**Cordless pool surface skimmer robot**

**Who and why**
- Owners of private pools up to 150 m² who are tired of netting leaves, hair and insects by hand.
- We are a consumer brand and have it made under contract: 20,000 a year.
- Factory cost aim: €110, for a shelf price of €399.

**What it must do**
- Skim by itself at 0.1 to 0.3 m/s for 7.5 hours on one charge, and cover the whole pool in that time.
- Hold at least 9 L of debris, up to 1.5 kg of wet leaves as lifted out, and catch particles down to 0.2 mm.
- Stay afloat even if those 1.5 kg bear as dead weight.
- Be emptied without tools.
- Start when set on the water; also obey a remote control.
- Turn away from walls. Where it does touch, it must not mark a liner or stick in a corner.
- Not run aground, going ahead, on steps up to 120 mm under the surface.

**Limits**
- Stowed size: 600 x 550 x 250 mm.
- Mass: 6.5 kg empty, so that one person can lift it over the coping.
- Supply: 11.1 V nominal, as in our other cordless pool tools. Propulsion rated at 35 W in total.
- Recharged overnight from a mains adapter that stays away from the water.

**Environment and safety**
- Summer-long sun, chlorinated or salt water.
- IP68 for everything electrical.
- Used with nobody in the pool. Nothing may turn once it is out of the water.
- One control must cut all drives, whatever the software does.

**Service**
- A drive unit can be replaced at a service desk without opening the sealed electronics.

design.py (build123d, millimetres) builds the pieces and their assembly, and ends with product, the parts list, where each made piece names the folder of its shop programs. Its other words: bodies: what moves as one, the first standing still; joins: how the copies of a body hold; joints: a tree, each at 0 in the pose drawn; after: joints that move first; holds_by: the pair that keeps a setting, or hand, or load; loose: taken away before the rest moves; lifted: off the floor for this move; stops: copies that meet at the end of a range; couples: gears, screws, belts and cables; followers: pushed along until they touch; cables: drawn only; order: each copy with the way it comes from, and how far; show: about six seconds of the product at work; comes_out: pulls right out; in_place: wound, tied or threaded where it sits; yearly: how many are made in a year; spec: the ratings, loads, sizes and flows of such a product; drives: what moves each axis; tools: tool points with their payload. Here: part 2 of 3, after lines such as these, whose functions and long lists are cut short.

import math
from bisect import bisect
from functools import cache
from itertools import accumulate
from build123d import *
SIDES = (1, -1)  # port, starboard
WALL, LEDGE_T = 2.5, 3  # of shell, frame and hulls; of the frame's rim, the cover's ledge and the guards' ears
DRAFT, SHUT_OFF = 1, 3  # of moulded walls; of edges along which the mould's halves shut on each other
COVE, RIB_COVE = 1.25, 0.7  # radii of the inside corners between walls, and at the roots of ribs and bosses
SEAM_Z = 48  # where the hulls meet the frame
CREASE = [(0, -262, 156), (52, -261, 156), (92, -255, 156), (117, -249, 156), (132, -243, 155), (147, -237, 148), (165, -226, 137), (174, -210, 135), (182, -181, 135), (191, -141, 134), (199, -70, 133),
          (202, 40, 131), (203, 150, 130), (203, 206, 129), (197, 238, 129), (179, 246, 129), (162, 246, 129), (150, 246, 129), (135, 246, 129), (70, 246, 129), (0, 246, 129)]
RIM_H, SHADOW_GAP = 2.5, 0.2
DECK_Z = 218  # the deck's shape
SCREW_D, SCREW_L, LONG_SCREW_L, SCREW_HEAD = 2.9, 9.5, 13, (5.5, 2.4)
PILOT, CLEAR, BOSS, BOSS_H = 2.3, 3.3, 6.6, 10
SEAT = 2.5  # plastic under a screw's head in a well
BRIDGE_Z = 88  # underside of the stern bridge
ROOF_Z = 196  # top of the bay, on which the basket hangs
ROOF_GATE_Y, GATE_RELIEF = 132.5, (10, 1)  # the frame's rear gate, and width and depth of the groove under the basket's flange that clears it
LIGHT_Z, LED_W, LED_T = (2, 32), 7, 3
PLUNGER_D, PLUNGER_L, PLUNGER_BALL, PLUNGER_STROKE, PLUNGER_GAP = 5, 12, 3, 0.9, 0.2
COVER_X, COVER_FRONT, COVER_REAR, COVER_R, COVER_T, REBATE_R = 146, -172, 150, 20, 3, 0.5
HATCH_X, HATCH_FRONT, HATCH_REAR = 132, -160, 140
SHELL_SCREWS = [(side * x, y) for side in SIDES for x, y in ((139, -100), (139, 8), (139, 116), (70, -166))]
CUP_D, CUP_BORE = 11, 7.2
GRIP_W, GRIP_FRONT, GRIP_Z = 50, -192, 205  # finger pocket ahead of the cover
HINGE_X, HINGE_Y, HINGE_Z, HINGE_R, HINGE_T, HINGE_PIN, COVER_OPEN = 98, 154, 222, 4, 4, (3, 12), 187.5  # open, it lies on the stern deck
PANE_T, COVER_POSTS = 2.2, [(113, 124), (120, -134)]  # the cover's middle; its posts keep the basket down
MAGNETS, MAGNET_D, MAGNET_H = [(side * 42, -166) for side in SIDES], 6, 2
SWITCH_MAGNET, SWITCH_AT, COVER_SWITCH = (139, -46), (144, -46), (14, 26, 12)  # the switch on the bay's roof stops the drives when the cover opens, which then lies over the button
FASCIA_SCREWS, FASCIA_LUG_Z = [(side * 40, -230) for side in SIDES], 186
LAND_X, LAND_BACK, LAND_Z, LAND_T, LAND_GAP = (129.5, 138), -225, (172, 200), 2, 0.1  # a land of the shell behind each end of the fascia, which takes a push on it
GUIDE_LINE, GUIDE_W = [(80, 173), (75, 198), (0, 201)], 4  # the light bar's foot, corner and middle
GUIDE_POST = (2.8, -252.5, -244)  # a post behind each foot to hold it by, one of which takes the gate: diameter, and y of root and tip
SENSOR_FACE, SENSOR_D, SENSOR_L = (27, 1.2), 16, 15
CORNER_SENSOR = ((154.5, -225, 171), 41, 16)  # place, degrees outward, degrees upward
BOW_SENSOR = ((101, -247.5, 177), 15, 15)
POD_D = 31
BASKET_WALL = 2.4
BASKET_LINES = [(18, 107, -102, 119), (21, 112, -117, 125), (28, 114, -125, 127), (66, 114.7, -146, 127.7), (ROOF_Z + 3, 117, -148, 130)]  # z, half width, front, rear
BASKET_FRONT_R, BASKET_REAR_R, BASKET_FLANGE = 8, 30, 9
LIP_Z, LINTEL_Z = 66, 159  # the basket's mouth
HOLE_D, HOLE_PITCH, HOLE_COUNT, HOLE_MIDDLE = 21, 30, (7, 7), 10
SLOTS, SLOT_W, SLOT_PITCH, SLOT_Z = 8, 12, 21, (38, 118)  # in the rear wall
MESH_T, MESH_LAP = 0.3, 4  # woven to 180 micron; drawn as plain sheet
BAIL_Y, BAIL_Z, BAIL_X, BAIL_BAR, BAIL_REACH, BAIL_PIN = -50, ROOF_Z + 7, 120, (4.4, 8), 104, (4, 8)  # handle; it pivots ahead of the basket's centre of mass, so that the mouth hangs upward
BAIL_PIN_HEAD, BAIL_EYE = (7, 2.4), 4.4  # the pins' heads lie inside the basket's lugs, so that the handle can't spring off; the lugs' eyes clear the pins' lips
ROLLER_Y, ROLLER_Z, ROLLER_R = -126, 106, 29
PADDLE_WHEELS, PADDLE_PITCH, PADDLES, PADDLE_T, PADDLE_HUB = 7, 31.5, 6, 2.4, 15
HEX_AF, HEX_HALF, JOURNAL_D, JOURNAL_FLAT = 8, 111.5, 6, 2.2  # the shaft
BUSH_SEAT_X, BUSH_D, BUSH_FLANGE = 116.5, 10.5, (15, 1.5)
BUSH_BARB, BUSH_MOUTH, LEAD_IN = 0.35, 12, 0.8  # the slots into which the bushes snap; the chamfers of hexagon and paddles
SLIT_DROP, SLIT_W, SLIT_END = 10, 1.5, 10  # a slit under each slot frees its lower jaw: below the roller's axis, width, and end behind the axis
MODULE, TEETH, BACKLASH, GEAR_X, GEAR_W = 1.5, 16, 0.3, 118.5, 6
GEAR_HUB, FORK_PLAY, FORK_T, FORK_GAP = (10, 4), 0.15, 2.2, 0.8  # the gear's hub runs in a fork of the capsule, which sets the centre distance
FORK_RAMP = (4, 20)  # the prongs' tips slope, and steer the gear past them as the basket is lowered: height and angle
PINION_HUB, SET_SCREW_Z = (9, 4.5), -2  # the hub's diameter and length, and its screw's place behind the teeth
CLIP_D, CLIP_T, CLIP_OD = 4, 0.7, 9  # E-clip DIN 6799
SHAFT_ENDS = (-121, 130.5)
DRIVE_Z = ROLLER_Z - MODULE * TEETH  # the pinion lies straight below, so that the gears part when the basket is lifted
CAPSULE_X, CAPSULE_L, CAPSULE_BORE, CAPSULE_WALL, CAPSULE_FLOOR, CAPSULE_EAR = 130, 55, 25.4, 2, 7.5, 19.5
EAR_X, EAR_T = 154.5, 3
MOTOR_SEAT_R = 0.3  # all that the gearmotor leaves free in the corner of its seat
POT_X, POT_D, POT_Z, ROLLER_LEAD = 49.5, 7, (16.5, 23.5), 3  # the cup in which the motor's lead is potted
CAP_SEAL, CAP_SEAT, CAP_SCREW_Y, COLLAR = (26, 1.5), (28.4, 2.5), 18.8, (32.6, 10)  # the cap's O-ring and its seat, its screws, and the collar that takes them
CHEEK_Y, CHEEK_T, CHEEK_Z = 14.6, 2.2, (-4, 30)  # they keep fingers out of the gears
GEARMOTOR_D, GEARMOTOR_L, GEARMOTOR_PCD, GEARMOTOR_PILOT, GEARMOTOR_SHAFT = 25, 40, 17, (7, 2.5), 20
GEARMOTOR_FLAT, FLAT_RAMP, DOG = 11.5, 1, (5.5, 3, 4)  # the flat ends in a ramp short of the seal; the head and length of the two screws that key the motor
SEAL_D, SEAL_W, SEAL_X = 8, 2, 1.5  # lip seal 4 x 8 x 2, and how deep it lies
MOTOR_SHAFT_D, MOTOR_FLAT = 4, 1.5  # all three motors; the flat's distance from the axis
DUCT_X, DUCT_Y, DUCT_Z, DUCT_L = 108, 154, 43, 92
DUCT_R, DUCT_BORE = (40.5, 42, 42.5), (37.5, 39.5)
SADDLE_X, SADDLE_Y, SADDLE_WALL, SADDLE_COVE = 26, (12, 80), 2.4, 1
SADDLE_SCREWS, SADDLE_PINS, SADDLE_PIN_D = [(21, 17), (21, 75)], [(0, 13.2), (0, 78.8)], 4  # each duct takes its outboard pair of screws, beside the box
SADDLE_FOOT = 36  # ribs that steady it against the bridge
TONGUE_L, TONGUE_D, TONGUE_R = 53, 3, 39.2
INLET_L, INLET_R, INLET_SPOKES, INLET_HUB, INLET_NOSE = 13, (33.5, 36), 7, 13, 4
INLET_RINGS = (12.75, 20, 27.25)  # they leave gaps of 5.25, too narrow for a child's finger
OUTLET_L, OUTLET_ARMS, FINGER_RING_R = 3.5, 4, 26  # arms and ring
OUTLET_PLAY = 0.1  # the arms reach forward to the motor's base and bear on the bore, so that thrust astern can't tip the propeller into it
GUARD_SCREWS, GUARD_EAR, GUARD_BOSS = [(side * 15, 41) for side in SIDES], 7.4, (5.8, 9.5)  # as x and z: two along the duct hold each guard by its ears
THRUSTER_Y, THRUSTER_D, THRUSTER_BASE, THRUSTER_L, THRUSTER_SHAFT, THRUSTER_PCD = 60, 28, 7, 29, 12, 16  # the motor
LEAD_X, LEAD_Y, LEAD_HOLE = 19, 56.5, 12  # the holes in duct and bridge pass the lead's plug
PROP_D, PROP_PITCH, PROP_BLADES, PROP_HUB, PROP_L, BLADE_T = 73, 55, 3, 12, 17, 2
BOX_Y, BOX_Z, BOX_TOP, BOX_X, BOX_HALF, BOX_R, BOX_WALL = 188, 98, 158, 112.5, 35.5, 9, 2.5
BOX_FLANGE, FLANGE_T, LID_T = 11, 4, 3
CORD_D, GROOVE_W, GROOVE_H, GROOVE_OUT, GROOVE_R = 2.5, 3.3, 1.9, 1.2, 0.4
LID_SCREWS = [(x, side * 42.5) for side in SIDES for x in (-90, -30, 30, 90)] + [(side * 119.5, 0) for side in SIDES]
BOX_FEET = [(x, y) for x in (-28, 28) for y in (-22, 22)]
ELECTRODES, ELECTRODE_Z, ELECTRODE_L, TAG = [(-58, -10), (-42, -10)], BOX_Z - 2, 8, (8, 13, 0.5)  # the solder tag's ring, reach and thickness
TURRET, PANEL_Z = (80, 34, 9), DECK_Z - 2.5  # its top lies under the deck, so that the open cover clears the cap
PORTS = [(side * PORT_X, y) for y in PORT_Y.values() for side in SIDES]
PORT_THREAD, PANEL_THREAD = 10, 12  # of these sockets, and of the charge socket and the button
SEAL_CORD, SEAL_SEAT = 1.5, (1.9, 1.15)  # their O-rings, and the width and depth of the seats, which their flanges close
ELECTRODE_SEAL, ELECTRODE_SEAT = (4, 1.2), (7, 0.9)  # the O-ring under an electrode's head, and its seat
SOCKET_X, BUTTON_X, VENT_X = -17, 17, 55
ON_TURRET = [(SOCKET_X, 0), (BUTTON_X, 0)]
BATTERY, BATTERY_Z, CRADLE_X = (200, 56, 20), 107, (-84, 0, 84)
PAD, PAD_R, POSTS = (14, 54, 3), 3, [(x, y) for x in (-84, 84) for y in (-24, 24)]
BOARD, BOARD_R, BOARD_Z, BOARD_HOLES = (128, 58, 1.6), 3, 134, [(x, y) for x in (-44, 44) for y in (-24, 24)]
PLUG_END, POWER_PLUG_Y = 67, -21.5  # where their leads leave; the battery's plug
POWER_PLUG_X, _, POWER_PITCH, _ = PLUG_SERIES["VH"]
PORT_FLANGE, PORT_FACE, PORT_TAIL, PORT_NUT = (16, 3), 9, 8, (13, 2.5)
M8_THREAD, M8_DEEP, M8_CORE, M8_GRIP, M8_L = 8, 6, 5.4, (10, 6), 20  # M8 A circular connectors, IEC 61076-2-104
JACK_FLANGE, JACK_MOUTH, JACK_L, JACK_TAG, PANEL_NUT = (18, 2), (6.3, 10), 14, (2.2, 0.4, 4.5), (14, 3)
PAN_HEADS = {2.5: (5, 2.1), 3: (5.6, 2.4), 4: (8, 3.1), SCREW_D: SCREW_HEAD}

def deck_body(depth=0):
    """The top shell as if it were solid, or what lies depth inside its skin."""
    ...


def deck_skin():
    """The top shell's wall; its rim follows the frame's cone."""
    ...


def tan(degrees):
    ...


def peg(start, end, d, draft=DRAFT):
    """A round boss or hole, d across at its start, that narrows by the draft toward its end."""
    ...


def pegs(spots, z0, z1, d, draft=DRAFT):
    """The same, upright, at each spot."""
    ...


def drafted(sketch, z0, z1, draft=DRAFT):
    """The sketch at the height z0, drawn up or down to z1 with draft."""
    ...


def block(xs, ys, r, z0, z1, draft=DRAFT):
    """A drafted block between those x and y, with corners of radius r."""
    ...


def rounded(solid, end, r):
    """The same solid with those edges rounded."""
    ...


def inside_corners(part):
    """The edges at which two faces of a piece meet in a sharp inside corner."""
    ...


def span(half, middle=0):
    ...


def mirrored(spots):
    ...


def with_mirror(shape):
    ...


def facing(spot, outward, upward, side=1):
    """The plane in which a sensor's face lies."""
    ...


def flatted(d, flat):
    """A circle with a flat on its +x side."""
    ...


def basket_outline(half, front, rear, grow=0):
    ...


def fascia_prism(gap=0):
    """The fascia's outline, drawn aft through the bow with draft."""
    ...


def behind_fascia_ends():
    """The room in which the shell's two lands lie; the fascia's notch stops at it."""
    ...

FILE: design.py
def guide_prism(width, legs=True):
    """The light bar's outline, drawn forward through the fascia."""
    foot, corner, middle = GUIDE_LINE
    with BuildPart() as prism:
        with BuildSketch(Plane.XZ.offset(222)):
            with BuildLine(mode=Mode.PRIVATE) as line:
                ThreePointArc(corner, middle, (-corner[0], corner[1]))
            SlotArc(line.edge(), width)
            for side in SIDES if legs else ():
                SlotCenterPoint((side * (foot[0] + corner[0]) / 2, (foot[1] + corner[1]) / 2), (side * foot[0], foot[1]), width)
        extrude(amount=50)
    return prism.part


def recesses(grow=0):
    """The cover's rebate and the finger pocket ahead of it."""
    rebate = block(span(COVER_X + grow), (COVER_FRONT - grow, COVER_REAR + grow), COVER_R + grow, DECK_Z + 1, DECK_Z - COVER_T - grow, 2)
    pocket = block(span(GRIP_W / 2 + grow), (GRIP_FRONT - grow, HATCH_FRONT - 3 + grow), 8 + grow, DECK_Z + 1, GRIP_Z - grow, 5)
    return rounded(rebate, 0, REBATE_R) + rounded(pocket, 0, COVE + grow)


def sensor_hole(plane, wall, grow=0):
    """An oval that a core draws out ahead, wide enough for the slanted sensor to pass a wall that thick."""
    slant = plane.to_local_coords(plane.origin + Vector(0, 1, 0))
    shift = Vector(slant.X, slant.Y) * (wall / 2 / slant.Z)
    with BuildSketch() as oval:
        SlotCenterPoint(shift, (0, 0), SENSOR_D + 0.4 + 2 * grow)
    return Solid.extrude((plane * oval.sketch.face()).translate((0, -2, 0)), (0, 14, 0))


@cache
def make_top_shell():
    rebate_z, corners = DECK_Z - COVER_T, [facing(*CORNER_SENSOR, side) for side in SIDES]
    with BuildPart() as shell:
        add(deck_skin())
        add(recesses(LEDGE_T) & deck_body(WALL / 2))
        fillet(inside_corners(shell.part).filter_by_position(Axis.Z, rebate_z, DECK_Z), COVE)
        add(pegs(SHELL_SCREWS, rebate_z, ROOF_Z, CUP_D))
        fillet(shell.edges(Select.NEW), RIB_COVE)
        add([peg(plane.origin, plane.from_local_coords((0, 0, -10)), POD_D, -48) - deck_body(WALL / 2) for plane in corners])
        add([(block([side * x for x in LAND_X], (-250, LAND_BACK), 0, *LAND_Z[::-1]) & deck_body(WALL / 2)) - deck_body(WALL + LAND_T) for side in SIDES])
        add([recesses(), fascia_prism() - behind_fascia_ends(), *(sensor_hole(plane, WALL + 1.8) for plane in corners)], mode=Mode.SUBTRACT)
        add([boss & deck_body(WALL / 2) for boss in pegs(FASCIA_SCREWS, FASCIA_LUG_Z + WALL, DECK_Z, BOSS - 0.4, -0.5)])
        # the basket's hatch, and the hole through which the box's turret shows
        add([block(span(HATCH_X), (HATCH_FRONT, HATCH_REAR), 10, rebate_z + 1, rebate_z - LEDGE_T - 1, 0), block(span(TURRET[0] / 2 + 0.5), span(TURRET[1] / 2 + 0.5, BOX_Y), TURRET[2] + 0.5, DECK_Z + 1, rebate_z - 1, 0)], mode=Mode.SUBTRACT)
        add(pegs(SHELL_SCREWS, rebate_z, ROOF_Z + SEAT, CUP_BORE) + pegs(MAGNETS, rebate_z, rebate_z - MAGNET_H, MAGNET_D + 0.1, 0), mode=Mode.SUBTRACT)
        add(pegs(SHELL_SCREWS, ROOF_Z, rebate_z, CLEAR, 0) + pegs(FASCIA_SCREWS, FASCIA_LUG_Z + WALL, rebate_z - WALL, PILOT + 0.05, 0.5), mode=Mode.SUBTRACT)
        # a fork for each of the cover's hinges
        with BuildPart(mode=Mode.PRIVATE) as fork:
            with BuildSketch(Plane.YZ.offset(HINGE_X)):
                with Locations((HINGE_Y, HINGE_Z)):
                    Circle(HINGE_R - 0.4)
                Polygon((HINGE_Y - HINGE_R + 0.2, DECK_Z - 1), (HINGE_Y + HINGE_R, DECK_Z - 1), (HINGE_Y + HINGE_R - 0.5, HINGE_Z + 0.5), (HINGE_Y - HINGE_R + 0.5, HINGE_Z + 0.5), align=None)
            extrude(amount=HINGE_PIN[1] / 2, both=True)
            add([block(span(HINGE_T / 2 + 0.3, HINGE_X), span(9, HINGE_Y), 0, DECK_Z + 9, DECK_Z - 2, 0.5), peg((HINGE_X - 9, HINGE_Y, HINGE_Z), (HINGE_X + 9, HINGE_Y, HINGE_Z), HINGE_PIN[0] - 0.05, 0)], mode=Mode.SUBTRACT)
        add(with_mirror(fork.part))
    return shell.part


@cache
def make_fascia():
    seats = [facing(*BOW_SENSOR, side) for side in SIDES]
    with BuildPart() as fascia:
        add(fascia_prism(0.2))
        split(bisect_by=Plane.XY.offset(CREASE[0][2] + RIM_H + 2 * SHADOW_GAP))
        add(deck_body(), mode=Mode.INTERSECT)
        with BuildPart(mode=Mode.PRIVATE) as room:
            add(deck_body(WALL))
            # two slotted lugs that screw to the shell
            add([Pos(x, y + 5, FASCIA_LUG_Z + WALL / 2) * Rot(90, 0, 0) * block(span(5), span(WALL / 2 - 5 * tan(0.5)), 0, 0, 50, -0.5) for x, y in FASCIA_SCREWS], mode=Mode.SUBTRACT)
        add(room.part, mode=Mode.SUBTRACT)
        add([block(span(CLEAR / 2, x), (y - CLEAR / 2, y + 9), 1.5, FASCIA_LUG_Z - 1, FASCIA_LUG_Z + WALL + 1, 0) for x, y in FASCIA_SCREWS], mode=Mode.SUBTRACT)
        add([peg(plane.origin, plane.from_local_coords((0, 0, 4)), SENSOR_FACE[0] + 1, -30) for plane in seats], mode=Mode.SUBTRACT)
        add([guide_prism(GUIDE_W + 0.3), *(sensor_hole(plane, WALL) for plane in seats)], mode=Mode.SUBTRACT)
    return fascia.part


def make_light_guide():
    with BuildPart() as guide:
        add(guide_prism(GUIDE_W))
        add(deck_body(), mode=Mode.INTERSECT)
        add(deck_body(WALL), mode=Mode.SUBTRACT)
        (x, z), (post_d, root, tip) = GUIDE_LINE[0], GUIDE_POST
        add(with_mirror(peg((x, root, z), (x, tip, z), post_d)))
    return guide.part


def make_bow_led_strip():
    """A potted flexible strip, as it lies behind the light guide"""
    with BuildPart() as strip:
        add(guide_prism(GUIDE_W + 1, legs=False))
        add(deck_body(WALL + 0.1), mode=Mode.INTERSECT)
        add(deck_body(WALL + LED_T), mode=Mode.SUBTRACT)
    return strip.part


def make_cover():
    low = DECK_Z - COVER_T
    with BuildPart() as cover:
        add(block(span(COVER_X - 0.6), (COVER_FRONT + 0.6, COVER_REAR - 0.6), COVER_R - 0.6, low, DECK_Z, 2))
        chamfer(cover.edges().group_by(Axis.Z)[-1], 0.6)
        add(block(span(HATCH_X), (HATCH_FRONT, COVER_REAR - 18), 10, low, DECK_Z - PANE_T, 60), mode=Mode.SUBTRACT)
        add([block(span(0.9, x), span(5, y), 0, DECK_Z - PANE_T, BASKET_LINES[-1][0] + 0.2, 0.6) for x, y in mirrored(COVER_POSTS)])
        with BuildSketch(*(Plane.YZ.offset(side * HINGE_X) for side in SIDES)):
            with Locations((HINGE_Y, HINGE_Z)):
                Circle(HINGE_R - 0.4)
            Polygon((COVER_REAR - 16, DECK_Z - 1), (COVER_REAR - 2, DECK_Z - 1), (HINGE_Y, HINGE_Z - 2), (HINGE_Y, HINGE_Z + HINGE_R - 0.6), align=None)
            with Locations((HINGE_Y, HINGE_Z)):
                Circle(HINGE_PIN[0] / 2 + 0.1, mode=Mode.SUBTRACT)
        extrude(amount=HINGE_T / 2, both=True)
        add(pegs([*MAGNETS, SWITCH_MAGNET], low, low + MAGNET_H, MAGNET_D + 0.1, 0), mode=Mode.SUBTRACT)
    return cover.part


# ---------------------------------------------------------------- basket and paddle roller

def basket_body(depth=0):
    """The basket as if it were solid, or what lies depth inside it."""
    lines = [(z + depth * rise, *sizes) for (z, *sizes), rise in zip(BASKET_LINES, (1, 0.75, 0.25, 0.25, 0))]
    with BuildPart() as body:
        for (z, *sizes), share in zip(lines, (0.3, 0.75, 1, 1, 1)):
            with BuildSketch(Plane.XY.offset(z)):
                add(basket_outline(*sizes, -depth * share))
        loft(ruled=True)
    return body.part


def rear_wall():
    """The inner face of the basket's rear wall, with its origin amid the slots."""
    (z0, *_, y0), (z1, *_, y1) = BASKET_LINES[-2:]
    z = sum(SLOT_Z) / 2
    return Plane((0, y0 + (y1 - y0) * (z - z0) / (z1 - z0) - BASKET_WALL, z), x_dir=(1, 0, 0), z_dir=(0, z0 - z1, y1 - y0))


def make_basket():
    top, (_, half, front, rear) = BASKET_LINES[-1][0], BASKET_LINES[-1]
    with BuildPart() as basket:
        add(basket_body())
        add(block(span(half + BASKET_FLANGE), (front, rear + BASKET_FLANGE - 2), BASKET_FRONT_R + 4, ROOF_Z, top, 0))
        add(block(span(GATE_RELIEF[0] / 2), (rear + 0.2, rear + BASKET_FLANGE), 0, ROOF_Z, ROOF_Z + GATE_RELIEF[1], 5), mode=Mode.SUBTRACT)
        for side in SIDES:  # seats for the roller's bushes
            add(peg((side * HEX_HALF, ROLLER_Y, ROLLER_Z), (side * BUSH_SEAT_X, ROLLER_Y, ROLLER_Z), BUSH_FLANGE[0] + 2, 5))
        add(basket_body(BASKET_WALL), mode=Mode.SUBTRACT)
        # lugs for the handle
        with BuildSketch(*(Plane.YZ.offset(side * (half - BASKET_WALL / 2 + 0.2)) for side in SIDES)):
            with Locations((BAIL_Y, BAIL_Z)):
                Circle(5.5)
                Polygon((-9, top - BAIL_Z - 1), (9, top - BAIL_Z - 1), (4.7, 2.8), (-4.7, 2.8), align=None)
                Circle(BAIL_EYE / 2, mode=Mode.SUBTRACT)
        extrude(amount=BASKET_WALL / 2, both=True)
        add(block(span(HEX_HALF + 0.3), (front - 5, front + BASKET_FRONT_R + 1), 0, LIP_Z + 1, LINTEL_Z, 0), mode=Mode.SUBTRACT)  # the mouth
        # the roller goes in whole through the mouth, and its bushes snap through the throats of two slots, whose lower jaws spring
        throat = BUSH_D / 2 - BUSH_BARB
        with BuildSketch(Plane.YZ):
            with Locations((ROLLER_Y, ROLLER_Z)):
                Circle(BUSH_D / 2 + 0.05)
                Polygon((0, -throat), (0, throat), (-3, throat), (-8, BUSH_MOUTH / 2), (-30, BUSH_MOUTH / 2), (-30, -BUSH_MOUTH / 2), (-8, -BUSH_MOUTH / 2), (-3, -throat), align=None)
            with Locations((ROLLER_Y + SLIT_END, ROLLER_Z - SLIT_DROP)):
                SlotOverall(ROLLER_Y + SLIT_END - front, SLIT_W, align=Align.MAX)
        extrude(amount=half + 1, both=True, mode=Mode.SUBTRACT)
        with BuildSketch(Plane.XY.offset(BASKET_LINES[0][0])):
            with Locations((0, HOLE_MIDDLE)), GridLocations(HOLE_PITCH, HOLE_PITCH, *HOLE_COUNT):
                Circle(HOLE_D / 2)
        extrude(amount=BASKET_WALL + 0.5, mode=Mode.SUBTRACT)
        with BuildSketch(Plane.XZ.shift_origin((0, 0, sum(SLOT_Z) / 2)).offset(-rear)):
            with GridLocations(SLOT_PITCH, 0, SLOTS, 1):
                SlotOverall(SLOT_Z[1] - SLOT_Z[0], SLOT_W, rotation=90)
        extrude(amount=8, both=True, mode=Mode.SUBTRACT)
    return basket.part


FLOOR_MESH = (*((n - 1) * HOLE_PITCH + HOLE_D + 2 * MESH_LAP for n in HOLE_COUNT), HOLE_D / 2 + MESH_LAP)
WALL_MESH = ((SLOTS - 1) * SLOT_PITCH + SLOT_W + MESH_LAP, SLOT_Z[1] - SLOT_Z[0] + 2 * MESH_LAP, 4)


def mesh_panel(size):
    with BuildPart() as panel:
        with BuildSketch():
            RectangleRounded(*size)
        extrude(amount=MESH_T)
    return panel.part


def make_floor_mesh():
    return mesh_panel(FLOOR_MESH)


def make_wall_mesh():
    return mesh_panel(WALL_MESH)


def make_handle():
    """A bail about the x axis, folded aft"""
    wide, high = BAIL_BAR
    with BuildPart() as handle:
        for way in SIDES:
            add(block(span(BAIL_X + wide / 2), (-20, BAIL_REACH), 24, 0, way * high / 2, 2))
        for way in SIDES:
            add(block(span(BAIL_X - wide / 2), (-30, BAIL_REACH - wide), 24 - wide, 0, way * high / 2, -2), mode=Mode.SUBTRACT)
        split(bisect_by=Plane.XZ, keep=Keep.BOTTOM)
        add(block(span(BAIL_X), (0, BAIL_REACH - wide / 2), 24 - wide / 2, -1.5, 1.5, 0) & block(span(2 * BAIL_X), (BAIL_REACH - 22, BAIL_REACH), 0, -high, high, 0))  # the grip's web
        for side in SIDES:
            ends = (side * (BAIL_X - wide / 2), 0, 0), (side * (BAIL_X + wide / 2), 0, 0)
            add(peg(*ends, high, 0))
            add(peg(*ends, BAIL_PIN[0] - 0.08, 0), mode=Mode.SUBTRACT)
    return handle.part


def make_paddle_wheel():
    """One of the roller's soft segments, along z."""
    with BuildPart() as wheel:
        with BuildSketch(Plane.XZ, mode=Mode.PRIVATE) as paddle:
            with Locations((ROLLER_R / 2, 0)):
                Rectangle(ROLLER_R, PADDLE_PITCH - 2.5)
            fillet(paddle.vertices().group_by(Axis.X)[-1], 8)
        blade = extrude(paddle.sketch, amount=PADDLE_T / 2, both=True, mode=Mode.PRIVATE)
        Cylinder(PADDLE_HUB / 2, PADDLE_PITCH)
        with PolarLocations(0, PADDLES):
            add(blade)
        with BuildSketch():
            RegularPolygon(HEX_AF / 2 - 0.05, 6, major_radius=False)
        extrude(amount=PADDLE_PITCH, both=True, mode=Mode.SUBTRACT)
        add([peg((0, 0, way * PADDLE_PITCH / 2), (0, 0, way * (PADDLE_PITCH / 2 - 2 * LEAD_IN)), HEX_AF + 2 * LEAD_IN, 35) for way in SIDES], mode=Mode.SUBTRACT)
    return wheel.part


CLIP_X, GROOVE_L = GEAR_X + GEAR_W + GEAR_HUB[1], CLIP_T + 0.1
GROOVES = (-GEAR_X - GROOVE_L, CLIP_X)  # where the clips' grooves start


def make_roller_shaft():
    """Hexagon bar along z, with a journal at each end and a flat for the gear"""
    r, (low, high) = JOURNAL_D / 2, SHAFT_ENDS
    with BuildPart() as shaft:
        with BuildSketch():
            RegularPolygon(HEX_AF / 2, 6, major_radius=False)
        extrude(amount=HEX_HALF, both=True)
        end_r = HEX_AF / 2 - LEAD_IN / 2
        add(turned((0, -HEX_HALF), (end_r, -HEX_HALF), (end_r + 2, 2 - HEX_HALF), (end_r + 2, HEX_HALF - 2), (end_r, HEX_HALF), (0, HEX_HALF)), mode=Mode.INTERSECT)
        with BuildSketch(Plane.XZ) as section:
            Polygon((0, low), (r, low), *(corner for z in GROOVES for corner in ((r, z), (CLIP_D / 2, z), (CLIP_D / 2, z + GROOVE_L), (r, z + GROOVE_L))), (r, high), (0, high), align=None)
            chamfer([v for v in section.vertices() if v.X > 0 and v.Y in (low, high)], 0.5)
        revolve()
        add(block((JOURNAL_FLAT, JOURNAL_D), span(JOURNAL_D), 0, GEAR_X, high, 0), mode=Mode.SUBTRACT)
    return shaft.part


def make_roller_bush():
    """Its flange stands on z = 0, caught between the basket and the gear or clip"""
    (flange_d, flange_t), reach, bore = BUSH_FLANGE, BUSH_SEAT_X - HEX_HALF - 0.3, JOURNAL_D / 2 + 0.1
    with BuildPart() as bush:
        with BuildSketch(Plane.XZ):
            Polygon((bore, flange_t), (bore, 0.4 - reach), (bore + 0.4, -reach), (BUSH_D / 2 - 0.5, -reach), (BUSH_D / 2, 1.7 - reach), (BUSH_D / 2, 0), (flange_d / 2, 0), (flange_d / 2, flange_t), align=None)
        revolve()
    return bush.part


ROOT_R = MODULE * (TEETH / 2 - 1.25)


def gear_outline(bore, flat):
    """Involute teeth at 20 degrees, and a bore with a flat"""
    pitch_r = MODULE * TEETH / 2
    base_r, tip_r = pitch_r * math.cos(math.radians(20)), pitch_r + MODULE

    def flank(r, tooth, way):
        def involute(at):
            angle = math.acos(min(base_r / at, 1))
            return math.tan(angle) - angle
        angle = 2 * math.pi * tooth / TEETH + way * ((math.pi * MODULE - BACKLASH) / 4 / pitch_r + involute(pitch_r) - involute(r))
        return r * math.cos(angle), r * math.sin(angle)

    with BuildSketch() as outline:
        with BuildLine():
            for k in range(TEETH):
                ThreePointArc(*(flank(r, k, -1) for r in (base_r, pitch_r, tip_r)))
                Line(flank(tip_r, k, -1), flank(tip_r, k, 1))
                ThreePointArc(*(flank(r, k, 1) for r in (tip_r, pitch_r, base_r)))
                Polyline(flank(base_r, k, 1), flank(ROOT_R, k, 1), flank(ROOT_R, k + 1, -1), flank(base_r, k + 1, -1))
        make_face()
        add(flatted(bore, flat), mode=Mode.SUBTRACT)
    return outline.sketch


def make_roller_gear():
    hub_r, bore = GEAR_HUB[0] / 2, (JOURNAL_D + 0.12, JOURNAL_FLAT + 0.06)
    with BuildPart() as gear:
        extrude(gear_outline(*bore), amount=GEAR_W)
        add(peg((0, 0, GEAR_W), (0, 0, GEAR_W + GEAR_HUB[1]), GEAR_HUB[0], 0))
        add(drafted(flatted(*bore), GEAR_W, GEAR_W + GEAR_HUB[1], -0.6), mode=Mode.SUBTRACT)
        chamfer(gear.faces().sort_by(Axis.Z)[-1].outer_wire().edges(), 0.3)
        with BuildSketch(Plane.XZ):
            Polygon((hub_r, GEAR_W), (hub_r + 0.2, GEAR_W / 2), (ROOT_R - 2.6, GEAR_W / 2), (ROOT_R - 2.4, GEAR_W), align=None)
        revolve(mode=Mode.SUBTRACT)
    return gear.part


PINION_BORE = (MOTOR_SHAFT_D + 0.1, MOTOR_FLAT + 0.05)


def make_pinion():
    """Its flat carries the torque, and a set screw keeps it on the shaft"""
    hub_d, hub_l = PINION_HUB
    with BuildPart() as pinion:
        extrude(gear_outline(*PINION_BORE), amount=GEAR_W)
        with BuildSketch():
            Circle(hub_d / 2)
            add(flatted(*PINION_BORE), mode=Mode.SUBTRACT)
        extrude(amount=-hub_l)
        add(peg((0, 0, SET_SCREW_Z), (hub_d / 2, 0, SET_SCREW_Z), 3, 0), mode=Mode.SUBTRACT)  # M3
    return pinion.part


CAPSULE_MOUTH = CAPSULE_BORE + 2 * (CAPSULE_L - CAPSULE_FLOOR) * tan(0.5)


def fork_outline(grow=0):
    """The slot in which the roller gear's hub runs, as y and z from the motor's axis. It flares at the top."""
    r, axis, top = GEAR_HUB[0] / 2 + FORK_PLAY + grow, ROLLER_Z - DRIVE_Z, CHEEK_Z[1] + (not grow)
    flare = r + (top - axis - 2) * tan(20)
    with BuildSketch() as outline:
        with BuildLine():
            ThreePointArc((-r, axis), (0, axis - r), (r, axis))
            Polyline((r, axis), (r, axis + 2), (flare, top), (-flare, top), (-r, axis + 2), (-r, axis))
        make_face()
    return Plane.YZ * outline.sketch.face()


def make_drive_capsule():
    """The gearmotor's watertight case, along x from its front face. Only the shaft passes its floor"""
    ear_x, fork_l, seat_x = EAR_X - CAPSULE_X, CAPSULE_X - GEAR_X - GEAR_W - FORK_GAP, SEAL_X + SEAL_W
    (low, high), wide, (collar_d, collar_l), (ramp, slope) = CHEEK_Z, CHEEK_Y + CHEEK_T, COLLAR, FORK_RAMP
    with BuildPart() as capsule:
        add(Solid.extrude(Face(Wire.make_polygon([(x, -wide, z) for x, z in ((0, low), (CHEEK_T + 0.2, low), (CHEEK_T + 0.4, 0), (CHEEK_T, high), (0, high))])), (0, 2 * wide, 0)))
        add([Rot(0, -90, 0) * block(CHEEK_Z, (side * CHEEK_Y, side * wide), 0, 0, CAPSULE_X - GEAR_X, 0.6) for side in SIDES])
        add(Solid.extrude(fork_outline(FORK_T), (-fork_l, 0, 0)))
        fillet(inside_corners(capsule.part), CAPSULE_WALL / 2)
        add(peg((CAPSULE_L, 0, 0), (0, 0, 0), CAPSULE_MOUTH + 2 * CAPSULE_WALL, 0.5))
        add(block((ear_x - 7, ear_x - 4.4), span(CAPSULE_EAR + 1), 0, -1, SEAM_Z + 1 - DRIVE_Z, 0.7))  # apron over the frame's arch
        fillet(inside_corners(capsule.part).filter_by_position(Axis.X, CHEEK_T, ear_x), COVE)
        for y, d in ((0, collar_d), (CAP_SCREW_Y, BOSS), (-CAP_SCREW_Y, BOSS)):
            add([peg((CAPSULE_L, y, 0), (CAPSULE_L - collar_l, y, 0), d, 0), peg((CAPSULE_L - collar_l, y, 0), (CAPSULE_L - collar_l - 1.5, y, 0), d, 60)])
        add([block((ear_x - 8.5, ear_x + 5), span(CAPSULE_EAR + 4), 3, 0, -EAR_T, 0), *pegs([(POT_X, 0)], POT_Z[0] - 5, POT_Z[1], POT_D + 3.6)])
        add(Solid.extrude(fork_outline().translate((2 * CHEEK_T, 0, 0)), (-2 * CHEEK_T - fork_l, 0, 0)), mode=Mode.SUBTRACT)
        with BuildSketch(Plane.XZ.shift_origin((-fork_l, 0, high))):
            Polygon((0, -ramp), (ramp * tan(slope), 0), (0, 0), align=None)
        extrude(amount=CHEEK_Y - CAPSULE_WALL, both=True, mode=Mode.SUBTRACT)
        # the motor's room, the seat of the cap's O-ring with its lead-in, and the potting cup, whose floor fits the lead
        add(Rot(0, 90, 0) * rounded(peg((0, 0, CAPSULE_L), (0, 0, CAPSULE_FLOOR), CAPSULE_MOUTH, 0.5), 0, MOTOR_SEAT_R), mode=Mode.SUBTRACT)
        add([peg((CAPSULE_L, 0, 0), (CAPSULE_L - deep, 0, 0), d, draft) for d, deep, draft in ((*CAP_SEAT, 0), (CAP_SEAT[0] + 0.6, 0.6, 30))], mode=Mode.SUBTRACT)
        add(pegs([(POT_X, 0)], POT_Z[1], POT_Z[0], POT_D) + pegs([(POT_X, 0)], 0, POT_Z[1], ROLLER_LEAD + 0.1, 0), mode=Mode.SUBTRACT)
        # in the floor: the lip seal's seat with its lead-in, the motor's pilot, blind pockets for its two screw heads, and pockets against sinking
        add([peg((0, 0, 0), (x, 0, 0), d, draft) for d, x, draft in ((SEAL_D + 0.8, SEAL_X, 20), (SEAL_D - 0.2, seat_x, 0), (MOTOR_SHAFT_D + 1.5, CAPSULE_FLOOR, 0))], mode=Mode.SUBTRACT)
        add([peg((CAPSULE_FLOOR, y, 0), (CAPSULE_FLOOR - deep - 0.1, y, 0), d + 0.15, 0) for y, (d, deep) in ((0, GEARMOTOR_PILOT), *((side * GEARMOTOR_PCD / 2, DOG[:2]) for side in SIDES))], mode=Mode.SUBTRACT)
        add([Rot(side * angle, 90, 0) * rounded(peg((0, 9, CAPSULE_FLOOR), (0, 9, CHEEK_T + 0.4), 5), 0, CAPSULE_WALL / 2) for side in SIDES for angle in (46, 90, 134)], mode=Mode.SUBTRACT)
        add(pegs([(ear_x, side * CAPSULE_EAR) for side in SIDES], 0, -EAR_T, CLEAR, 0), mode=Mode.SUBTRACT)
        add([peg((CAPSULE_L, side * CAP_SCREW_Y, 0), (CAPSULE_L - 8.5, side * CAP_SCREW_Y, 0), PILOT + 0.05, 0.5) for side in SIDES], mode=Mode.SUBTRACT)
    return capsule.part


CAP_SCREWS = [(0, side * CAP_SCREW_Y) for side in SIDES]

def make_capsule_cap():
    """Its rim lies on z = 0. The spigot carries the O-ring, and the post keeps the motor on its seat"""
    r, spigot, post = CAPSULE_MOUTH / 2 - 0.08, CAP_SEAT[1] + 1.2, CAPSULE_L - CAPSULE_FLOOR - GEARMOTOR_L
    with BuildPart() as cap:
        with BuildSketch():
            Circle(COLLAR[0] / 2)
            SlotCenterPoint((0, 0), CAP_SCREWS[0], BOSS + 1.4)
            with Locations(*CAP_SCREWS):
                Circle(CLEAR / 2, mode=Mode.SUBTRACT)
        extrude(amount=CAPSULE_WALL)
        with BuildSketch(Plane.XZ):
            Polygon((r - 1.6, 0), (r - 1.5, -spigot), (r - 0.4, -spigot), (r, 0.6 - spigot), (r, 0), align=None)
            Polygon((3, 0), (3.15, -post), (4.35, -post), (4.5, 0), align=None)
        revolve()
    return cap.part


def make_potting():
    """Resin, poured round the motor's lead"""
    with BuildPart() as resin:
        add(pegs([(0, 0)], POT_Z[1], POT_Z[0], POT_D))
        add(pegs([(0, 0)], *POT_Z, ROLLER_LEAD, 0), mode=Mode.SUBTRACT)
    return resin.part


# ---------------------------------------------------------------- thrusters

TONGUES = [(side * TONGUE_R * math.sqrt(0.5), -TONGUE_R * math.sqrt(0.5)) for side in SIDES]  # as x and z


def along_y(*outline):
    """An outline in radius and y, turned about the duct's axis."""
    return Solid.revolve(Face(Wire.make_polygon([(r, y, 0) for r, y in outline])), 360, Axis.Y)


def fin(radii, ys, thick, angle):
    """A radial fin in a duct, at that angle from the top. It thins from its first y to its second."""
    faces = [Wire.make_polygon([(side * t / 2, y, r) for side, r in ((1, radii[0]), (1, radii[1]), (-1, radii[1]), (-1, radii[0]))]) for y, t in zip(ys, (thick, thick - 2 * abs(ys[1] - ys[0]) * tan(DRAFT)))]
    return Solid.make_loft(faces, ruled=True).rotate(Axis.Y, angle)


DUCT_ENDS = [(0, 1), (DUCT_L, -1)]  # as y, and the way into the duct


def guard_boss(x, z, y, way):
    """Round at the top, and drawn down to the duct's wall."""
    r, long, deep = GUARD_BOSS[0] / 2, GUARD_BOSS[1], 14
    with BuildPart() as boss:
        with BuildSketch(Plane.XZ.offset(-y)):
            with Locations((x, z)):
                Circle(r)
                Polygon((r, 0), (-r, 0), (-r - deep * tan(0.6), -deep), (r + deep * tan(0.6), -deep), align=None)
        extrude(amount=-way * (long + 1))
        add(block(span(2 * r, x), span(long, y), 0, z + r + 1, z - deep, -DRAFT), mode=Mode.INTERSECT)
    return boss.part


def guard_holes(y, way, grow=0):
    """The pilot holes at one end of the duct."""
    return [peg((x, y, z), (x, y + way * (GUARD_BOSS[1] - 1.5 + grow), z), PILOT + 0.05 + 2 * grow, 0.5) for x, z in GUARD_SCREWS]


def make_duct():
    top = BRIDGE_Z - DUCT_Z
    with BuildPart() as duct:
        add(block(span(SADDLE_X), SADDLE_Y, 5, top, top - 20, -DRAFT))
        add(block(span(SADDLE_X - SADDLE_WALL), (SADDLE_Y[0] + SADDLE_WALL, SADDLE_Y[1] - SADDLE_WALL), 5 - SADDLE_WALL, top, top - 20), mode=Mode.SUBTRACT)
        add([block(span(SADDLE_FOOT), span(0.9, y), 0, top, top - 30, -0.5) - block(span(SADDLE_X - 2), SADDLE_Y, 0, top, 0, 0) for _, y in SADDLE_SCREWS])
        add(pegs(mirrored(SADDLE_SCREWS), top, top - 20, BOSS, -DRAFT) + pegs(SADDLE_PINS, top + 2.5, top - 10, SADDLE_PIN_D - 0.1, -DRAFT))
        with BuildSketch():
            with BuildLine():
                ThreePointArc((DUCT_R[0], 0), (DUCT_R[1] - 0.1, DUCT_L / 2), (DUCT_R[2], DUCT_L))
                Polyline((DUCT_R[2], DUCT_L), (0, DUCT_L), (0, 0), (DUCT_R[0], 0))
            make_face()
        revolve(axis=Axis.Y)
        fillet(inside_corners(duct.part), SADDLE_COVE)
        add([guard_boss(*spot, *end) for spot in GUARD_SCREWS for end in DUCT_ENDS])
        add(along_y((0, 0), (DUCT_BORE[0], 0), (DUCT_BORE[1], DUCT_L), (0, DUCT_L)), mode=Mode.SUBTRACT)
        # slots for the inlet guard's tongues and for the motor's lead
        add([block(span(TONGUE_D / 2 + 0.2, x), (-5, TONGUE_L + 1), TONGUE_D / 2, z - 12, z + 12, 0.5) for x, z in TONGUES], mode=Mode.SUBTRACT)
        add([block(span(LEAD_HOLE / 2, side * (LEAD_X - 1.5)), span(LEAD_HOLE / 2, LEAD_Y), 5, top, 24) for side in SIDES], mode=Mode.SUBTRACT)
        add(pegs(mirrored(SADDLE_SCREWS), top, top - 8, PILOT, 0), mode=Mode.SUBTRACT)
        add([hole for end in DUCT_ENDS for hole in guard_holes(*end)], mode=Mode.SUBTRACT)
    return duct.part


def guard_ears(inner, y0, y1):
    """Two ears that stand out from a ring of that radius. They narrow from y0 to y1."""
    with BuildSketch() as ears:
        for x, z in GUARD_SCREWS:
            SlotCenterPoint((0.95 * x, 0.95 * z), (x, z), GUARD_EAR)
        Circle(inner, mode=Mode.SUBTRACT)
    return drafted(ears.sketch, -y0, -y1).rotate(Axis.X, 90)


def make_inlet_guard():
    spigot = DUCT_BORE[0] - 0.25
    with BuildPart() as guard:
        add(along_y((INLET_R[0], -INLET_L), (INLET_R[1], -INLET_L), (DUCT_R[0], 0), (spigot, 0), (spigot - 0.3, 3), (spigot - 1.2, 3), (spigot - 1.3, 0)))
        add([fin((INLET_HUB / 2 - 2, INLET_R[0] + 1.8), (-INLET_L, 7 - INLET_L), 2.2, 360 * k / INLET_SPOKES) for k in range(INLET_SPOKES)])
        add([along_y((r - 1, -INLET_L), (r + 1, -INLET_L), (r + 0.9, 5 - INLET_L), (r - 0.9, 5 - INLET_L)) for r in INLET_RINGS])
        r = INLET_HUB / 2
        add(along_y((0, -INLET_L - INLET_NOSE), (r - 4.5, -INLET_L - INLET_NOSE), (r - 1.8, -INLET_L - 2.5), (r, -INLET_L), (r - 0.2, 7 - INLET_L), (r - 2.2, 7 - INLET_L), (r - 2.4, -INLET_L), (0, -INLET_L)))
        add([peg((x, -0.5, z), (x, TONGUE_L, z), TONGUE_D - 0.5, 0.5) for x, z in TONGUES])
        add(guard_ears(DUCT_R[0] - 1.8, 0, -LEDGE_T))
        add([peg((x, 0, z), (x, -LEDGE_T, z), CLEAR, 0) for x, z in GUARD_SCREWS], mode=Mode.SUBTRACT)
    return guard.part


def make_outlet_guard():
    """It carries the motor on a cup and four arms"""
    end, spigot, cup = DUCT_L + OUTLET_L, DUCT_BORE[1] - 0.25, THRUSTER_D / 2
    with BuildPart() as guard:
        add(along_y((DUCT_R[2] + 0.1, end), (spigot - 2.2, end), (spigot - 2, DUCT_L - 10), (spigot - 0.6, DUCT_L - 10), (spigot, DUCT_L), (DUCT_R[2], DUCT_L)))
        add(along_y((FINGER_RING_R + 1, end), (FINGER_RING_R - 1, end), (FINGER_RING_R - 0.9, end - 5), (FINGER_RING_R + 0.9, end - 5)))
        add(peg((0, THRUSTER_Y, 0), (0, end, 0), 2 * cup, -DRAFT))
        bore = along_y((0, 0), (DUCT_BORE[0] - OUTLET_PLAY, 0), (DUCT_BORE[1] - OUTLET_PLAY, DUCT_L), (DUCT_BORE[1], end), (0, end))
        add([guard_ears(DUCT_R[2] - 1.8, end, DUCT_L), *(fin((cup - 1, DUCT_R[2]), (end, THRUSTER_Y), 2.8, 360 * (k + 0.5) / OUTLET_ARMS) & bore for k in range(OUTLET_ARMS))])
        fillet(inside_corners(guard.part).filter_by_position(Axis.X, -cup, cup).filter_by_position(Axis.Z, -cup, cup).filter_by_position(Axis.Y, THRUSTER_Y, DUCT_L - 10), RIB_COVE)  # the arms' roots
        add([peg((0, THRUSTER_Y + LEDGE_T, 0), (0, end, 0), 2 * cup - 4.4, -DRAFT), *(peg((x, DUCT_L, z), (x, end, z), CLEAR, 0) for x, z in GUARD_SCREWS)], mode=Mode.SUBTRACT)
        add([peg((x, THRUSTER_Y, 0), (x, THRUSTER_Y + LEDGE_T, 0), d, 0) for x, d in ((0, 6.1), (THRUSTER_PCD / 2, CLEAR), (-THRUSTER_PCD / 2, CLEAR))], mode=Mode.SUBTRACT)
    return guard.part


def screw_sector(start, end, z0, z1, reach):
    """What a sector between those angles sweeps as it screws from z0 to z1 at the propeller's pitch. The angles hold halfway up the hub."""
    with BuildSketch(Plane.XY.offset(z0)) as sector:
        turn = 360 * (z0 - PROP_L / 2) / PROP_PITCH
        corners = [Vector(r, 0).rotate(Axis.Z, angle + turn) for r, angle in ((3, start), (reach, start), (reach, end), (3, end))]
        Polygon(*((p.X, p.Y) for p in corners), align=None)
    return Solid.extrude_linear_with_rotation(sector.sketch.face(), (0, 0, z0), (0, 0, z1 - z0), 360 * (z1 - z0) / PROP_PITCH)


@cache
def make_port_propeller():
    """Right-handed; it seats on the motor at z = 0."""
    half, r = 180 * BLADE_T / PROP_PITCH, PROP_D / 2
    with BuildPart() as blade:
        with BuildSketch():
            with BuildLine():
                Spline((3.5, -2.5), (13, -10), (25, -15.5), (r - 2.6, -10), (r, 0), (r - 2.6, 10), (25, 15.5), (13, 10), (3.5, 2.5))
                Line((3.5, 2.5), (3.5, -2.5))
            make_face()
        extrude(amount=PROP_L)
        add(screw_sector(-half, half, -1, PROP_L + 1, r + 2), mode=Mode.INTERSECT)
    with BuildPart() as propeller:
        add([peg((0, 0, PROP_L / 2), (0, 0, z), PROP_HUB) for z in (0, PROP_L)])
        chamfer(propeller.edges().group_by(Axis.Z)[-1], 1.5)
        with PolarLocations(0, PROP_BLADES):
            add(blade.part)
        add(drafted(flatted(MOTOR_SHAFT_D + 0.24, MOTOR_FLAT + 0.12), 0, THRUSTER_SHAFT + 0.2, 0.5), mode=Mode.SUBTRACT)
        with Locations((0, 0, PROP_L)):
            CounterBoreHole(1.4, 2.8, SEAT)
    return propeller.part


def make_starboard_propeller():
    with BuildPart() as propeller:
        add(make_port_propeller().mirror(Plane.XZ))
    return propeller.part


# ---------------------------------------------------------------- electronics box

def box_block(out, z0, z1, draft=DRAFT):
    """The box's outline at its rim, moved out."""
    return block(span(BOX_X + out), span(BOX_HALF + out), BOX_R + out, z0, z1, draft)


def make_box():
    floor = BOX_Z + BOX_WALL
    with BuildPart() as box:
        add([rounded(box_block(0, BOX_TOP, BOX_Z), 0, COVE + BOX_WALL), box_block(BOX_FLANGE, BOX_TOP, BOX_TOP - FLANGE_T)])
        fillet(inside_corners(box.part), COVE)
        add(pegs(LID_SCREWS, BOX_TOP - 1, BOX_TOP - BOSS_H, BOSS) + pegs(BOX_FEET, BRIDGE_Z + WALL, BOX_Z + 1, BOSS, -DRAFT) + pegs(ELECTRODES, BOX_Z + 1, ELECTRODE_Z, 10.4))
        fillet(inside_corners(box.part), RIB_COVE)
        add(rounded(box_block(-BOX_WALL, BOX_TOP, floor), 0, COVE), mode=Mode.SUBTRACT)
        # the battery's cradle
        with BuildPart(mode=Mode.PRIVATE) as cradle:
            add([block(span(1, x), span(BOX_HALF - 2), 0, floor - 1, BATTERY_Z + 12, 0.5) for x in CRADLE_X])
            add([block((side * (BATTERY[0] / 2 - 3), side * (BOX_X - 2)), span(1, 22), 0, floor - 1, BATTERY_Z + 12, 0.5) for side in SIDES])
            add(block(span(BATTERY[0] / 2 + 0.3), span(BATTERY[1] / 2 + 0.3), 0, BATTERY_Z, BOX_TOP, -3), mode=Mode.SUBTRACT)
        add(cradle.part)
        fillet(box.edges(Select.NEW), RIB_COVE)
        add(box_block(GROOVE_OUT + GROOVE_W / 2, BOX_TOP, BOX_TOP - GROOVE_H, 0) - box_block(GROOVE_OUT - GROOVE_W / 2, BOX_TOP, BOX_TOP - GROOVE_H, 0), mode=Mode.SUBTRACT)
        fillet(inside_corners(box.part), GROOVE_R)
        add(pegs(LID_SCREWS, BOX_TOP, BOX_TOP - BOSS_H, PILOT, 0.5) + pegs(BOX_FEET, BRIDGE_Z + WALL, BOX_Z + 0.5, PILOT, 0.5) + pegs(ELECTRODES, ELECTRODE_Z, ELECTRODE_Z + ELECTRODE_SEAT[1], ELECTRODE_SEAT[0], 0), mode=Mode.SUBTRACT)
        add(pegs(ELECTRODES, ELECTRODE_Z, floor, 4.2, 0), mode=Mode.SUBTRACT)
    return box.part


def turret(depth=0):
    return block(span(TURRET[0] / 2 + 0.7 - depth), span(TURRET[1] / 2 + 0.7 - depth), TURRET[2] + 0.7 - depth, BOX_TOP, PANEL_Z - depth)


def make_box_lid():
    """The board hangs under it, and its turret brings the charge socket and the button up to the deck."""
    board_top = BOARD_Z + BOARD[2]
    with BuildPart() as lid:
        add([box_block(BOX_FLANGE, BOX_TOP, BOX_TOP + LID_T), turret()])
        fillet(inside_corners(lid.part), LID_T / 2)
        add(rounded(turret(LID_T), -1, LID_T / 2), mode=Mode.SUBTRACT)
        fillet(lid.faces().sort_by(Axis.Z)[0].inner_wires()[0].edges(), LID_T)
        add(pegs(BOARD_HOLES, board_top, BOX_TOP, BOSS - 0.4, -DRAFT) + pegs(POSTS, BATTERY_Z + BATTERY[2] + PAD[2] - 1, BOX_TOP, BOSS - 0.4, -DRAFT))
        fillet(inside_corners(lid.part), RIB_COVE)
        add([block((side * (BOX_X - 25), side * 25), span(0.9, way * (BOX_HALF - BOX_WALL - 1.2)), 0, BOX_TOP, BOX_TOP - 3, 5) for side in SIDES for way in SIDES])  # these centre it
        add([block(span(0.9, side * (BOX_X - BOX_WALL - 1.2)), span(2), 0, BOX_TOP, BOX_TOP - 3, 5) for side in SIDES])
        add(pegs(BOARD_HOLES, board_top, BOX_TOP - 3, PILOT, 0.5) + pegs(POSTS, BATTERY_Z + BATTERY[2], BOX_TOP, 3.6, 0.5), mode=Mode.SUBTRACT)
        for spots, d in ((LID_SCREWS, CLEAR), (PORTS, PORT_THREAD + 0.2), ([(VENT_X, 0)], 3)):
            add(pegs(spots, BOX_TOP, BOX_TOP + LID_T, d, 0), mode=Mode.SUBTRACT)
        add(pegs(ON_TURRET, PANEL_Z, PANEL_Z - LID_T, PANEL_THREAD + 0.2, 0), mode=Mode.SUBTRACT)
        wide, deep = SEAL_SEAT
        add(pegs(PORTS, BOX_TOP, BOX_TOP + deep, PORT_THREAD + 2 * wide, 0) + pegs(ON_TURRET, PANEL_Z, PANEL_Z - deep, PANEL_THREAD + 2 * wide, 0), mode=Mode.SUBTRACT)
    return lid.part


def make_lid_gasket():
    """An endless cord, drawn unsqueezed; its middle lies on z = 0."""
    with BuildPart() as gasket:
        with BuildSketch(mode=Mode.PRIVATE) as path:
            RectangleRounded(2 * (BOX_X + GROOVE_OUT), 2 * (BOX_HALF + GROOVE_OUT), BOX_R + GROOVE_OUT)
        with BuildSketch(Plane.YZ):
            with Locations((BOX_HALF + GROOVE_OUT, 0)):
                Circle(CORD_D / 2)
        sweep(path=path.sketch.wire())
    return gasket.part


def make_battery_pad():
    with BuildPart() as pad:
        with BuildSketch():
            RectangleRounded(*PAD[:2], PAD_R)
        extrude(amount=PAD[2])
    return pad.part


def make_main_board():
    with BuildPart() as board:
        with BuildSketch():
            RectangleRounded(*BOARD[:2], BOARD_R)
            with Locations(*BOARD_HOLES):
                Circle(1.6, mode=Mode.SUBTRACT)
            with Locations((POWER_PLUG_X, POWER_PLUG_Y)), GridLocations(0, POWER_PITCH, 1, 3):
                Circle(0.85, mode=Mode.SUBTRACT)
        extrude(amount=BOARD[2])
    return board.part


def make_charge_cap():
    """A soft cap that plugs the socket's mouth, with a tab to pull."""
    r = JACK_FLANGE[0] / 2 + 0.1
    with BuildPart() as cap:
        with BuildSketch(Plane.XZ):
            Polygon((0, 4), (0, 2), (1.6, 2), (1.6, -3), (2.7, -3), (3.25, -2), (3.25, 2), (r, 2), (r, 0), (r + 2, 0), (r + 2, 3), (r + 1, 4), align=None)
        revolve()
        add(block((-r - 9, -r - 0.5), span(4), 3, 1, 3, 0))
    return cap.part


# ---------------------------------------------------------------- bought parts

def turned(*outline):
    """An outline in radius and z, turned about z."""
    with BuildPart() as part:
        with BuildSketch(Plane.XZ):
            Polygon(*outline, align=None)
        revolve()
    return part.part


def ring(bore, d, z0, z1):
    return turned((bore / 2, z0), (d / 2, z0), (d / 2, z1), (bore / 2, z1))


def slab(length, width, z0, z1, x=0, y=0):
    return block(span(length / 2, x), span(width / 2, y), 0, z0, z1, 0)


def make_screw(d, length):
    """Pan head with a cross recess: ISO 7045, or pointed for plastics."""
    (head_d, head_h), (tip_r, tip_l) = PAN_HEADS[d], (0.3, 2.3) if d == SCREW_D else (0.38 * d, 0.12 * d)
    with BuildPart() as screw:
        add(turned((0, -length), (tip_r, -length), (d / 2, tip_l - length), (d / 2, 0), (head_d / 2, 0), (head_d / 2, head_h), (0, head_h)))
        fillet(screw.edges().group_by(Axis.Z)[-1], head_h / 2)
        add([slab(d, d / 5, head_h / 3, head_h), slab(d / 5, d, head_h / 3, head_h)], mode=Mode.SUBTRACT)
    return screw.part


def make_nut(d, flats, height):
    with BuildPart() as nut:
        with BuildSketch():
            RegularPolygon(flats / 2, 6, major_radius=False)
            Circle(d / 2, mode=Mode.SUBTRACT)
        extrude(amount=height)
    return nut.part


def make_pin(d, length, edge=0.3):
    return turned((0, 0), (d / 2 - edge, 0), (d / 2, edge), (d / 2, length - edge), (d / 2 - edge, length), (0, length))


def make_grooved_pin(d, length):
    """ISO 8745: three tapered grooves over the first half, whose raised lips bite into the hole. The lips are not drawn"""
    with BuildPart() as pin:
        add(make_pin(d, length))
        add([peg((d / 2, 0, 0), (d / 2, 0, length / 2), d / 6, 2).rotate(Axis.Z, angle) for angle in (60, 180, 300)], mode=Mode.SUBTRACT)
    return pin.part


def make_handle_pin():
    """ISO 8746: a grooved pin whose round head stands on z = 0. The grooves' lips are not drawn"""
    (d, length), (head_d, head_h), tip = BAIL_PIN, BAIL_PIN_HEAD, 1.2
    with BuildPart() as pin:
        with BuildSketch(Plane.XZ):
            with BuildLine():
                TangentArc((0, head_h), (head_d / 2, 0), tangent=(1, 0))
                Polyline((head_d / 2, 0), (d / 2, 0), (d / 2, tip - length), (0.38 * d, -length), (0, -length), (0, head_h))
            make_face()
        revolve()
        add([peg((d / 2, 0, -length), (d / 2, 0, 0), d / 6, 0).rotate(Axis.Z, angle) for angle in (60, 180, 300)], mode=Mode.SUBTRACT)
    return pin.part


def make_cap_screw():
    """ISO 4762, M3."""
    head_d, head_h, length = DOG
    with BuildPart() as screw:
        add(turned((0, -length), (1.15, -length), (1.5, 0.36 - length), (1.5, 0), (head_d / 2, 0), (head_d / 2, head_h - 0.3), (head_d / 2 - 0.3, head_h), (0, head_h)))
        add(hex_socket(2.5, head_h, 1.5), mode=Mode.SUBTRACT)
    return screw.part


def make_set_screw():
    with BuildPart() as screw:
        add(turned((0, -3), (1.15, -3), (1.5, -2.64), (1.5, 0), (0, 0)))
        add(hex_socket(1.5, 0, 1.2), mode=Mode.SUBTRACT)
    return screw.part


def hex_socket(flats, z, deep):
    with BuildSketch() as outline:
        RegularPolygon(flats / 2, 6, major_radius=False)
    return drafted(outline.sketch, z, z - deep, 0)


def make_o_ring(bore, cord):
    with BuildPart() as seal:
        Torus((bore + cord) / 2, cord / 2)
    return seal.part


def make_clip():
    with BuildPart() as clip:
        add(ring(CLIP_D, CLIP_OD, 0, CLIP_T))
        add(slab(CLIP_OD, 0.84 * CLIP_D, 0, CLIP_T, x=CLIP_OD / 2), mode=Mode.SUBTRACT)
    return clip.part


def make_solder_tag():
    d, reach, t = TAG
    with BuildPart() as tag:
        add([ring(4.3, d, 0, t), block(span(1.7), (-3, -reach), 0, 0, t, 0)])
        add(pegs([(0, 2 - reach)], 0, t, 1.8, 0), mode=Mode.SUBTRACT)
    return tag.part


def make_lip_seal():
    r, shaft = SEAL_D / 2, MOTOR_SHAFT_D / 2
    return turned((shaft - 0.05, 0.3), (shaft + 0.5, 0), (r - 1.2, SEAL_W - 0.8), (r - 0.7, SEAL_W - 0.8), (r - 0.7, 0), (r, 0), (r, SEAL_W), (shaft + 0.5, SEAL_W))


def motor_shaft(z0, z1, flat_from, ramp=0):
    with BuildPart() as shaft:
        add(peg((0, 0, z0), (0, 0, z1), MOTOR_SHAFT_D, 0))
        chamfer(shaft.edges().group_by(Axis.Z)[-1], 0.3)
        add(block((MOTOR_FLAT, MOTOR_SHAFT_D), span(MOTOR_SHAFT_D), 0, flat_from, z1, 0), mode=Mode.SUBTRACT)
        if ramp:
            with BuildSketch(Plane.XZ):
                Polygon((MOTOR_FLAT, flat_from), (MOTOR_SHAFT_D - MOTOR_FLAT, flat_from - 2 * ramp), (MOTOR_SHAFT_D - MOTOR_FLAT, flat_from), align=None)
            extrude(amount=MOTOR_SHAFT_D, both=True, mode=Mode.SUBTRACT)
    return shaft.part


GEARMOTOR_HOLES, THRUSTER_HOLES, MOTOR_TAP = [(0, side * GEARMOTOR_PCD / 2) for side in SIDES], [(side * THRUSTER_PCD / 2, 0) for side in SIDES], 5


def make_gearmotor_case():
    """Its face lies on z = 0."""
    r, (pilot_d, pilot) = GEARMOTOR_D / 2, GEARMOTOR_PILOT
    with BuildPart() as case:
        add(turned((0, -GEARMOTOR_L), (r - 0.3, -GEARMOTOR_L), (r - 0.3, -19), (r, -19), (r, 0), (pilot_d / 2, 0), (pilot_d / 2, pilot), (0, pilot)))
        add([slab(0.5, 2, -GEARMOTOR_L - 4, -GEARMOTOR_L, x=8, y=side * 2) for side in SIDES])
        add(pegs(GEARMOTOR_HOLES, 0, -MOTOR_TAP, 3, 0) + pegs([(0, 0)], pilot, -8, MOTOR_SHAFT_D + 0.06, 0), mode=Mode.SUBTRACT)
    return case.part


def make_gearmotor_shaft():
    return motor_shaft(-7.9, GEARMOTOR_SHAFT, GEARMOTOR_SHAFT - GEARMOTOR_FLAT, FLAT_RAMP)


def make_thruster_stator():
    """Base and potted windings; the base's face lies on z = 0."""
    r, top = THRUSTER_D / 2, THRUSTER_L - 4.2
    with BuildPart() as stator:
        add(turned((0, -2), (3, -2), (3, 0), (r, 0), (r, THRUSTER_BASE), (r - 3.5, THRUSTER_BASE), (r - 3.5, top), (0, top)))
        add(pegs(THRUSTER_HOLES, 0, MOTOR_TAP, 3, 0) + pegs([(0, 0)], 1, top, MOTOR_SHAFT_D + 0.06, 0), mode=Mode.SUBTRACT)
    return stator.part


def make_thruster_rotor():
    r, low, end = THRUSTER_D / 2, THRUSTER_BASE + 0.5, THRUSTER_L + THRUSTER_SHAFT
    with BuildPart() as rotor:
        add(turned((r - 3, low), (r, low), (r, THRUSTER_L - 3.5), (PROP_HUB / 2, THRUSTER_L), (0, THRUSTER_L), (0, THRUSTER_L - 4), (r - 3, THRUSTER_L - 4)))
        add(motor_shaft(1.2, end, THRUSTER_L))
        add(pegs([(0, 0)], end, end - 8, 2.5, 0), mode=Mode.SUBTRACT)
    return rotor.part


def make_sensor(ringed):
    """It seats on z = 0 and looks along +z. Its lead leaves the back, and ends in a plug that passes the hole."""
    r, h, body = SENSOR_FACE[0] / 2, SENSOR_FACE[1], SENSOR_D / 2 - 0.05
    groove = [(8.5, h), (8.5, h - 0.5), (8, h - 0.5), (8, h)] if ringed else []
    return turned((0, -SENSOR_L), (body - 0.8, -SENSOR_L), (body, 0.8 - SENSOR_L), (body, 0), (r, 0), (r - 0.6, h), *groove, (0, h))


def make_plunger_body():
    r = PLUNGER_D / 2
    with BuildPart() as body:
        add(turned((0, -PLUNGER_L), (r - 0.4, -PLUNGER_L), (r, 0.4 - PLUNGER_L), (r, -0.4), (r - 0.4, 0), (PLUNGER_BALL / 2 - 0.04, 0), (PLUNGER_BALL / 2 + 0.05, -0.3), (PLUNGER_BALL / 2 + 0.05, -7.4), (0, -7.4)))
        add(slab(PLUNGER_D, 0.8, -PLUNGER_L, 0.9 - PLUNGER_L), mode=Mode.SUBTRACT)
    return body.part


def make_plunger_ball():
    with BuildPart() as ball:
        with Locations((0, 0, PLUNGER_STROKE - PLUNGER_BALL / 2)):
            Sphere(PLUNGER_BALL / 2)
    return ball.part


def m8_mouth():
    """What an M8 socket leaves open for its plug, down from z = 0: a threaded ring round the insert, and the keyway."""
    return ring(M8_CORE, M8_THREAD, -M8_DEEP, 0) + slab(1.6, 1, -M8_DEEP, 0, x=M8_CORE / 2)


def make_port():
    """A sealed socket that is fitted from inside the box, so that its pigtail keeps its plug. Its flange seats on z = 0."""
    flats, high = PORT_FLANGE
    with BuildPart() as socket:
        add([turned((0, -PORT_TAIL), (4.5, -PORT_TAIL), (4.5, -high), (PORT_THREAD / 2, -high), (PORT_THREAD / 2, PORT_FACE - 0.4), (PORT_THREAD / 2 - 0.4, PORT_FACE), (0, PORT_FACE)), Pos(0, 0, -high) * make_nut(PORT_THREAD, flats, high)])
        add(Pos(0, 0, PORT_FACE) * m8_mouth(), mode=Mode.SUBTRACT)
    return socket.part


def make_lead_plug():
    """Moulded on its lead. The socket's face lies on z = 0; its ring screws in while the keyed core stands still."""
    r, (grip_d, grip_l) = M8_THREAD / 2, M8_GRIP
    with BuildPart() as plug:
        add(turned((M8_CORE / 2 + 0.1, -M8_DEEP), (r - 0.4, -M8_DEEP), (r, 0.4 - M8_DEEP), (r, 0.5), (grip_d / 2, 0.5), (grip_d / 2, grip_l), (4.5, grip_l), (4.5, M8_L - 6), (3, M8_L), (0, M8_L), (0, 0.5), (M8_CORE / 2 + 0.1, 0.5)))
    return plug.part
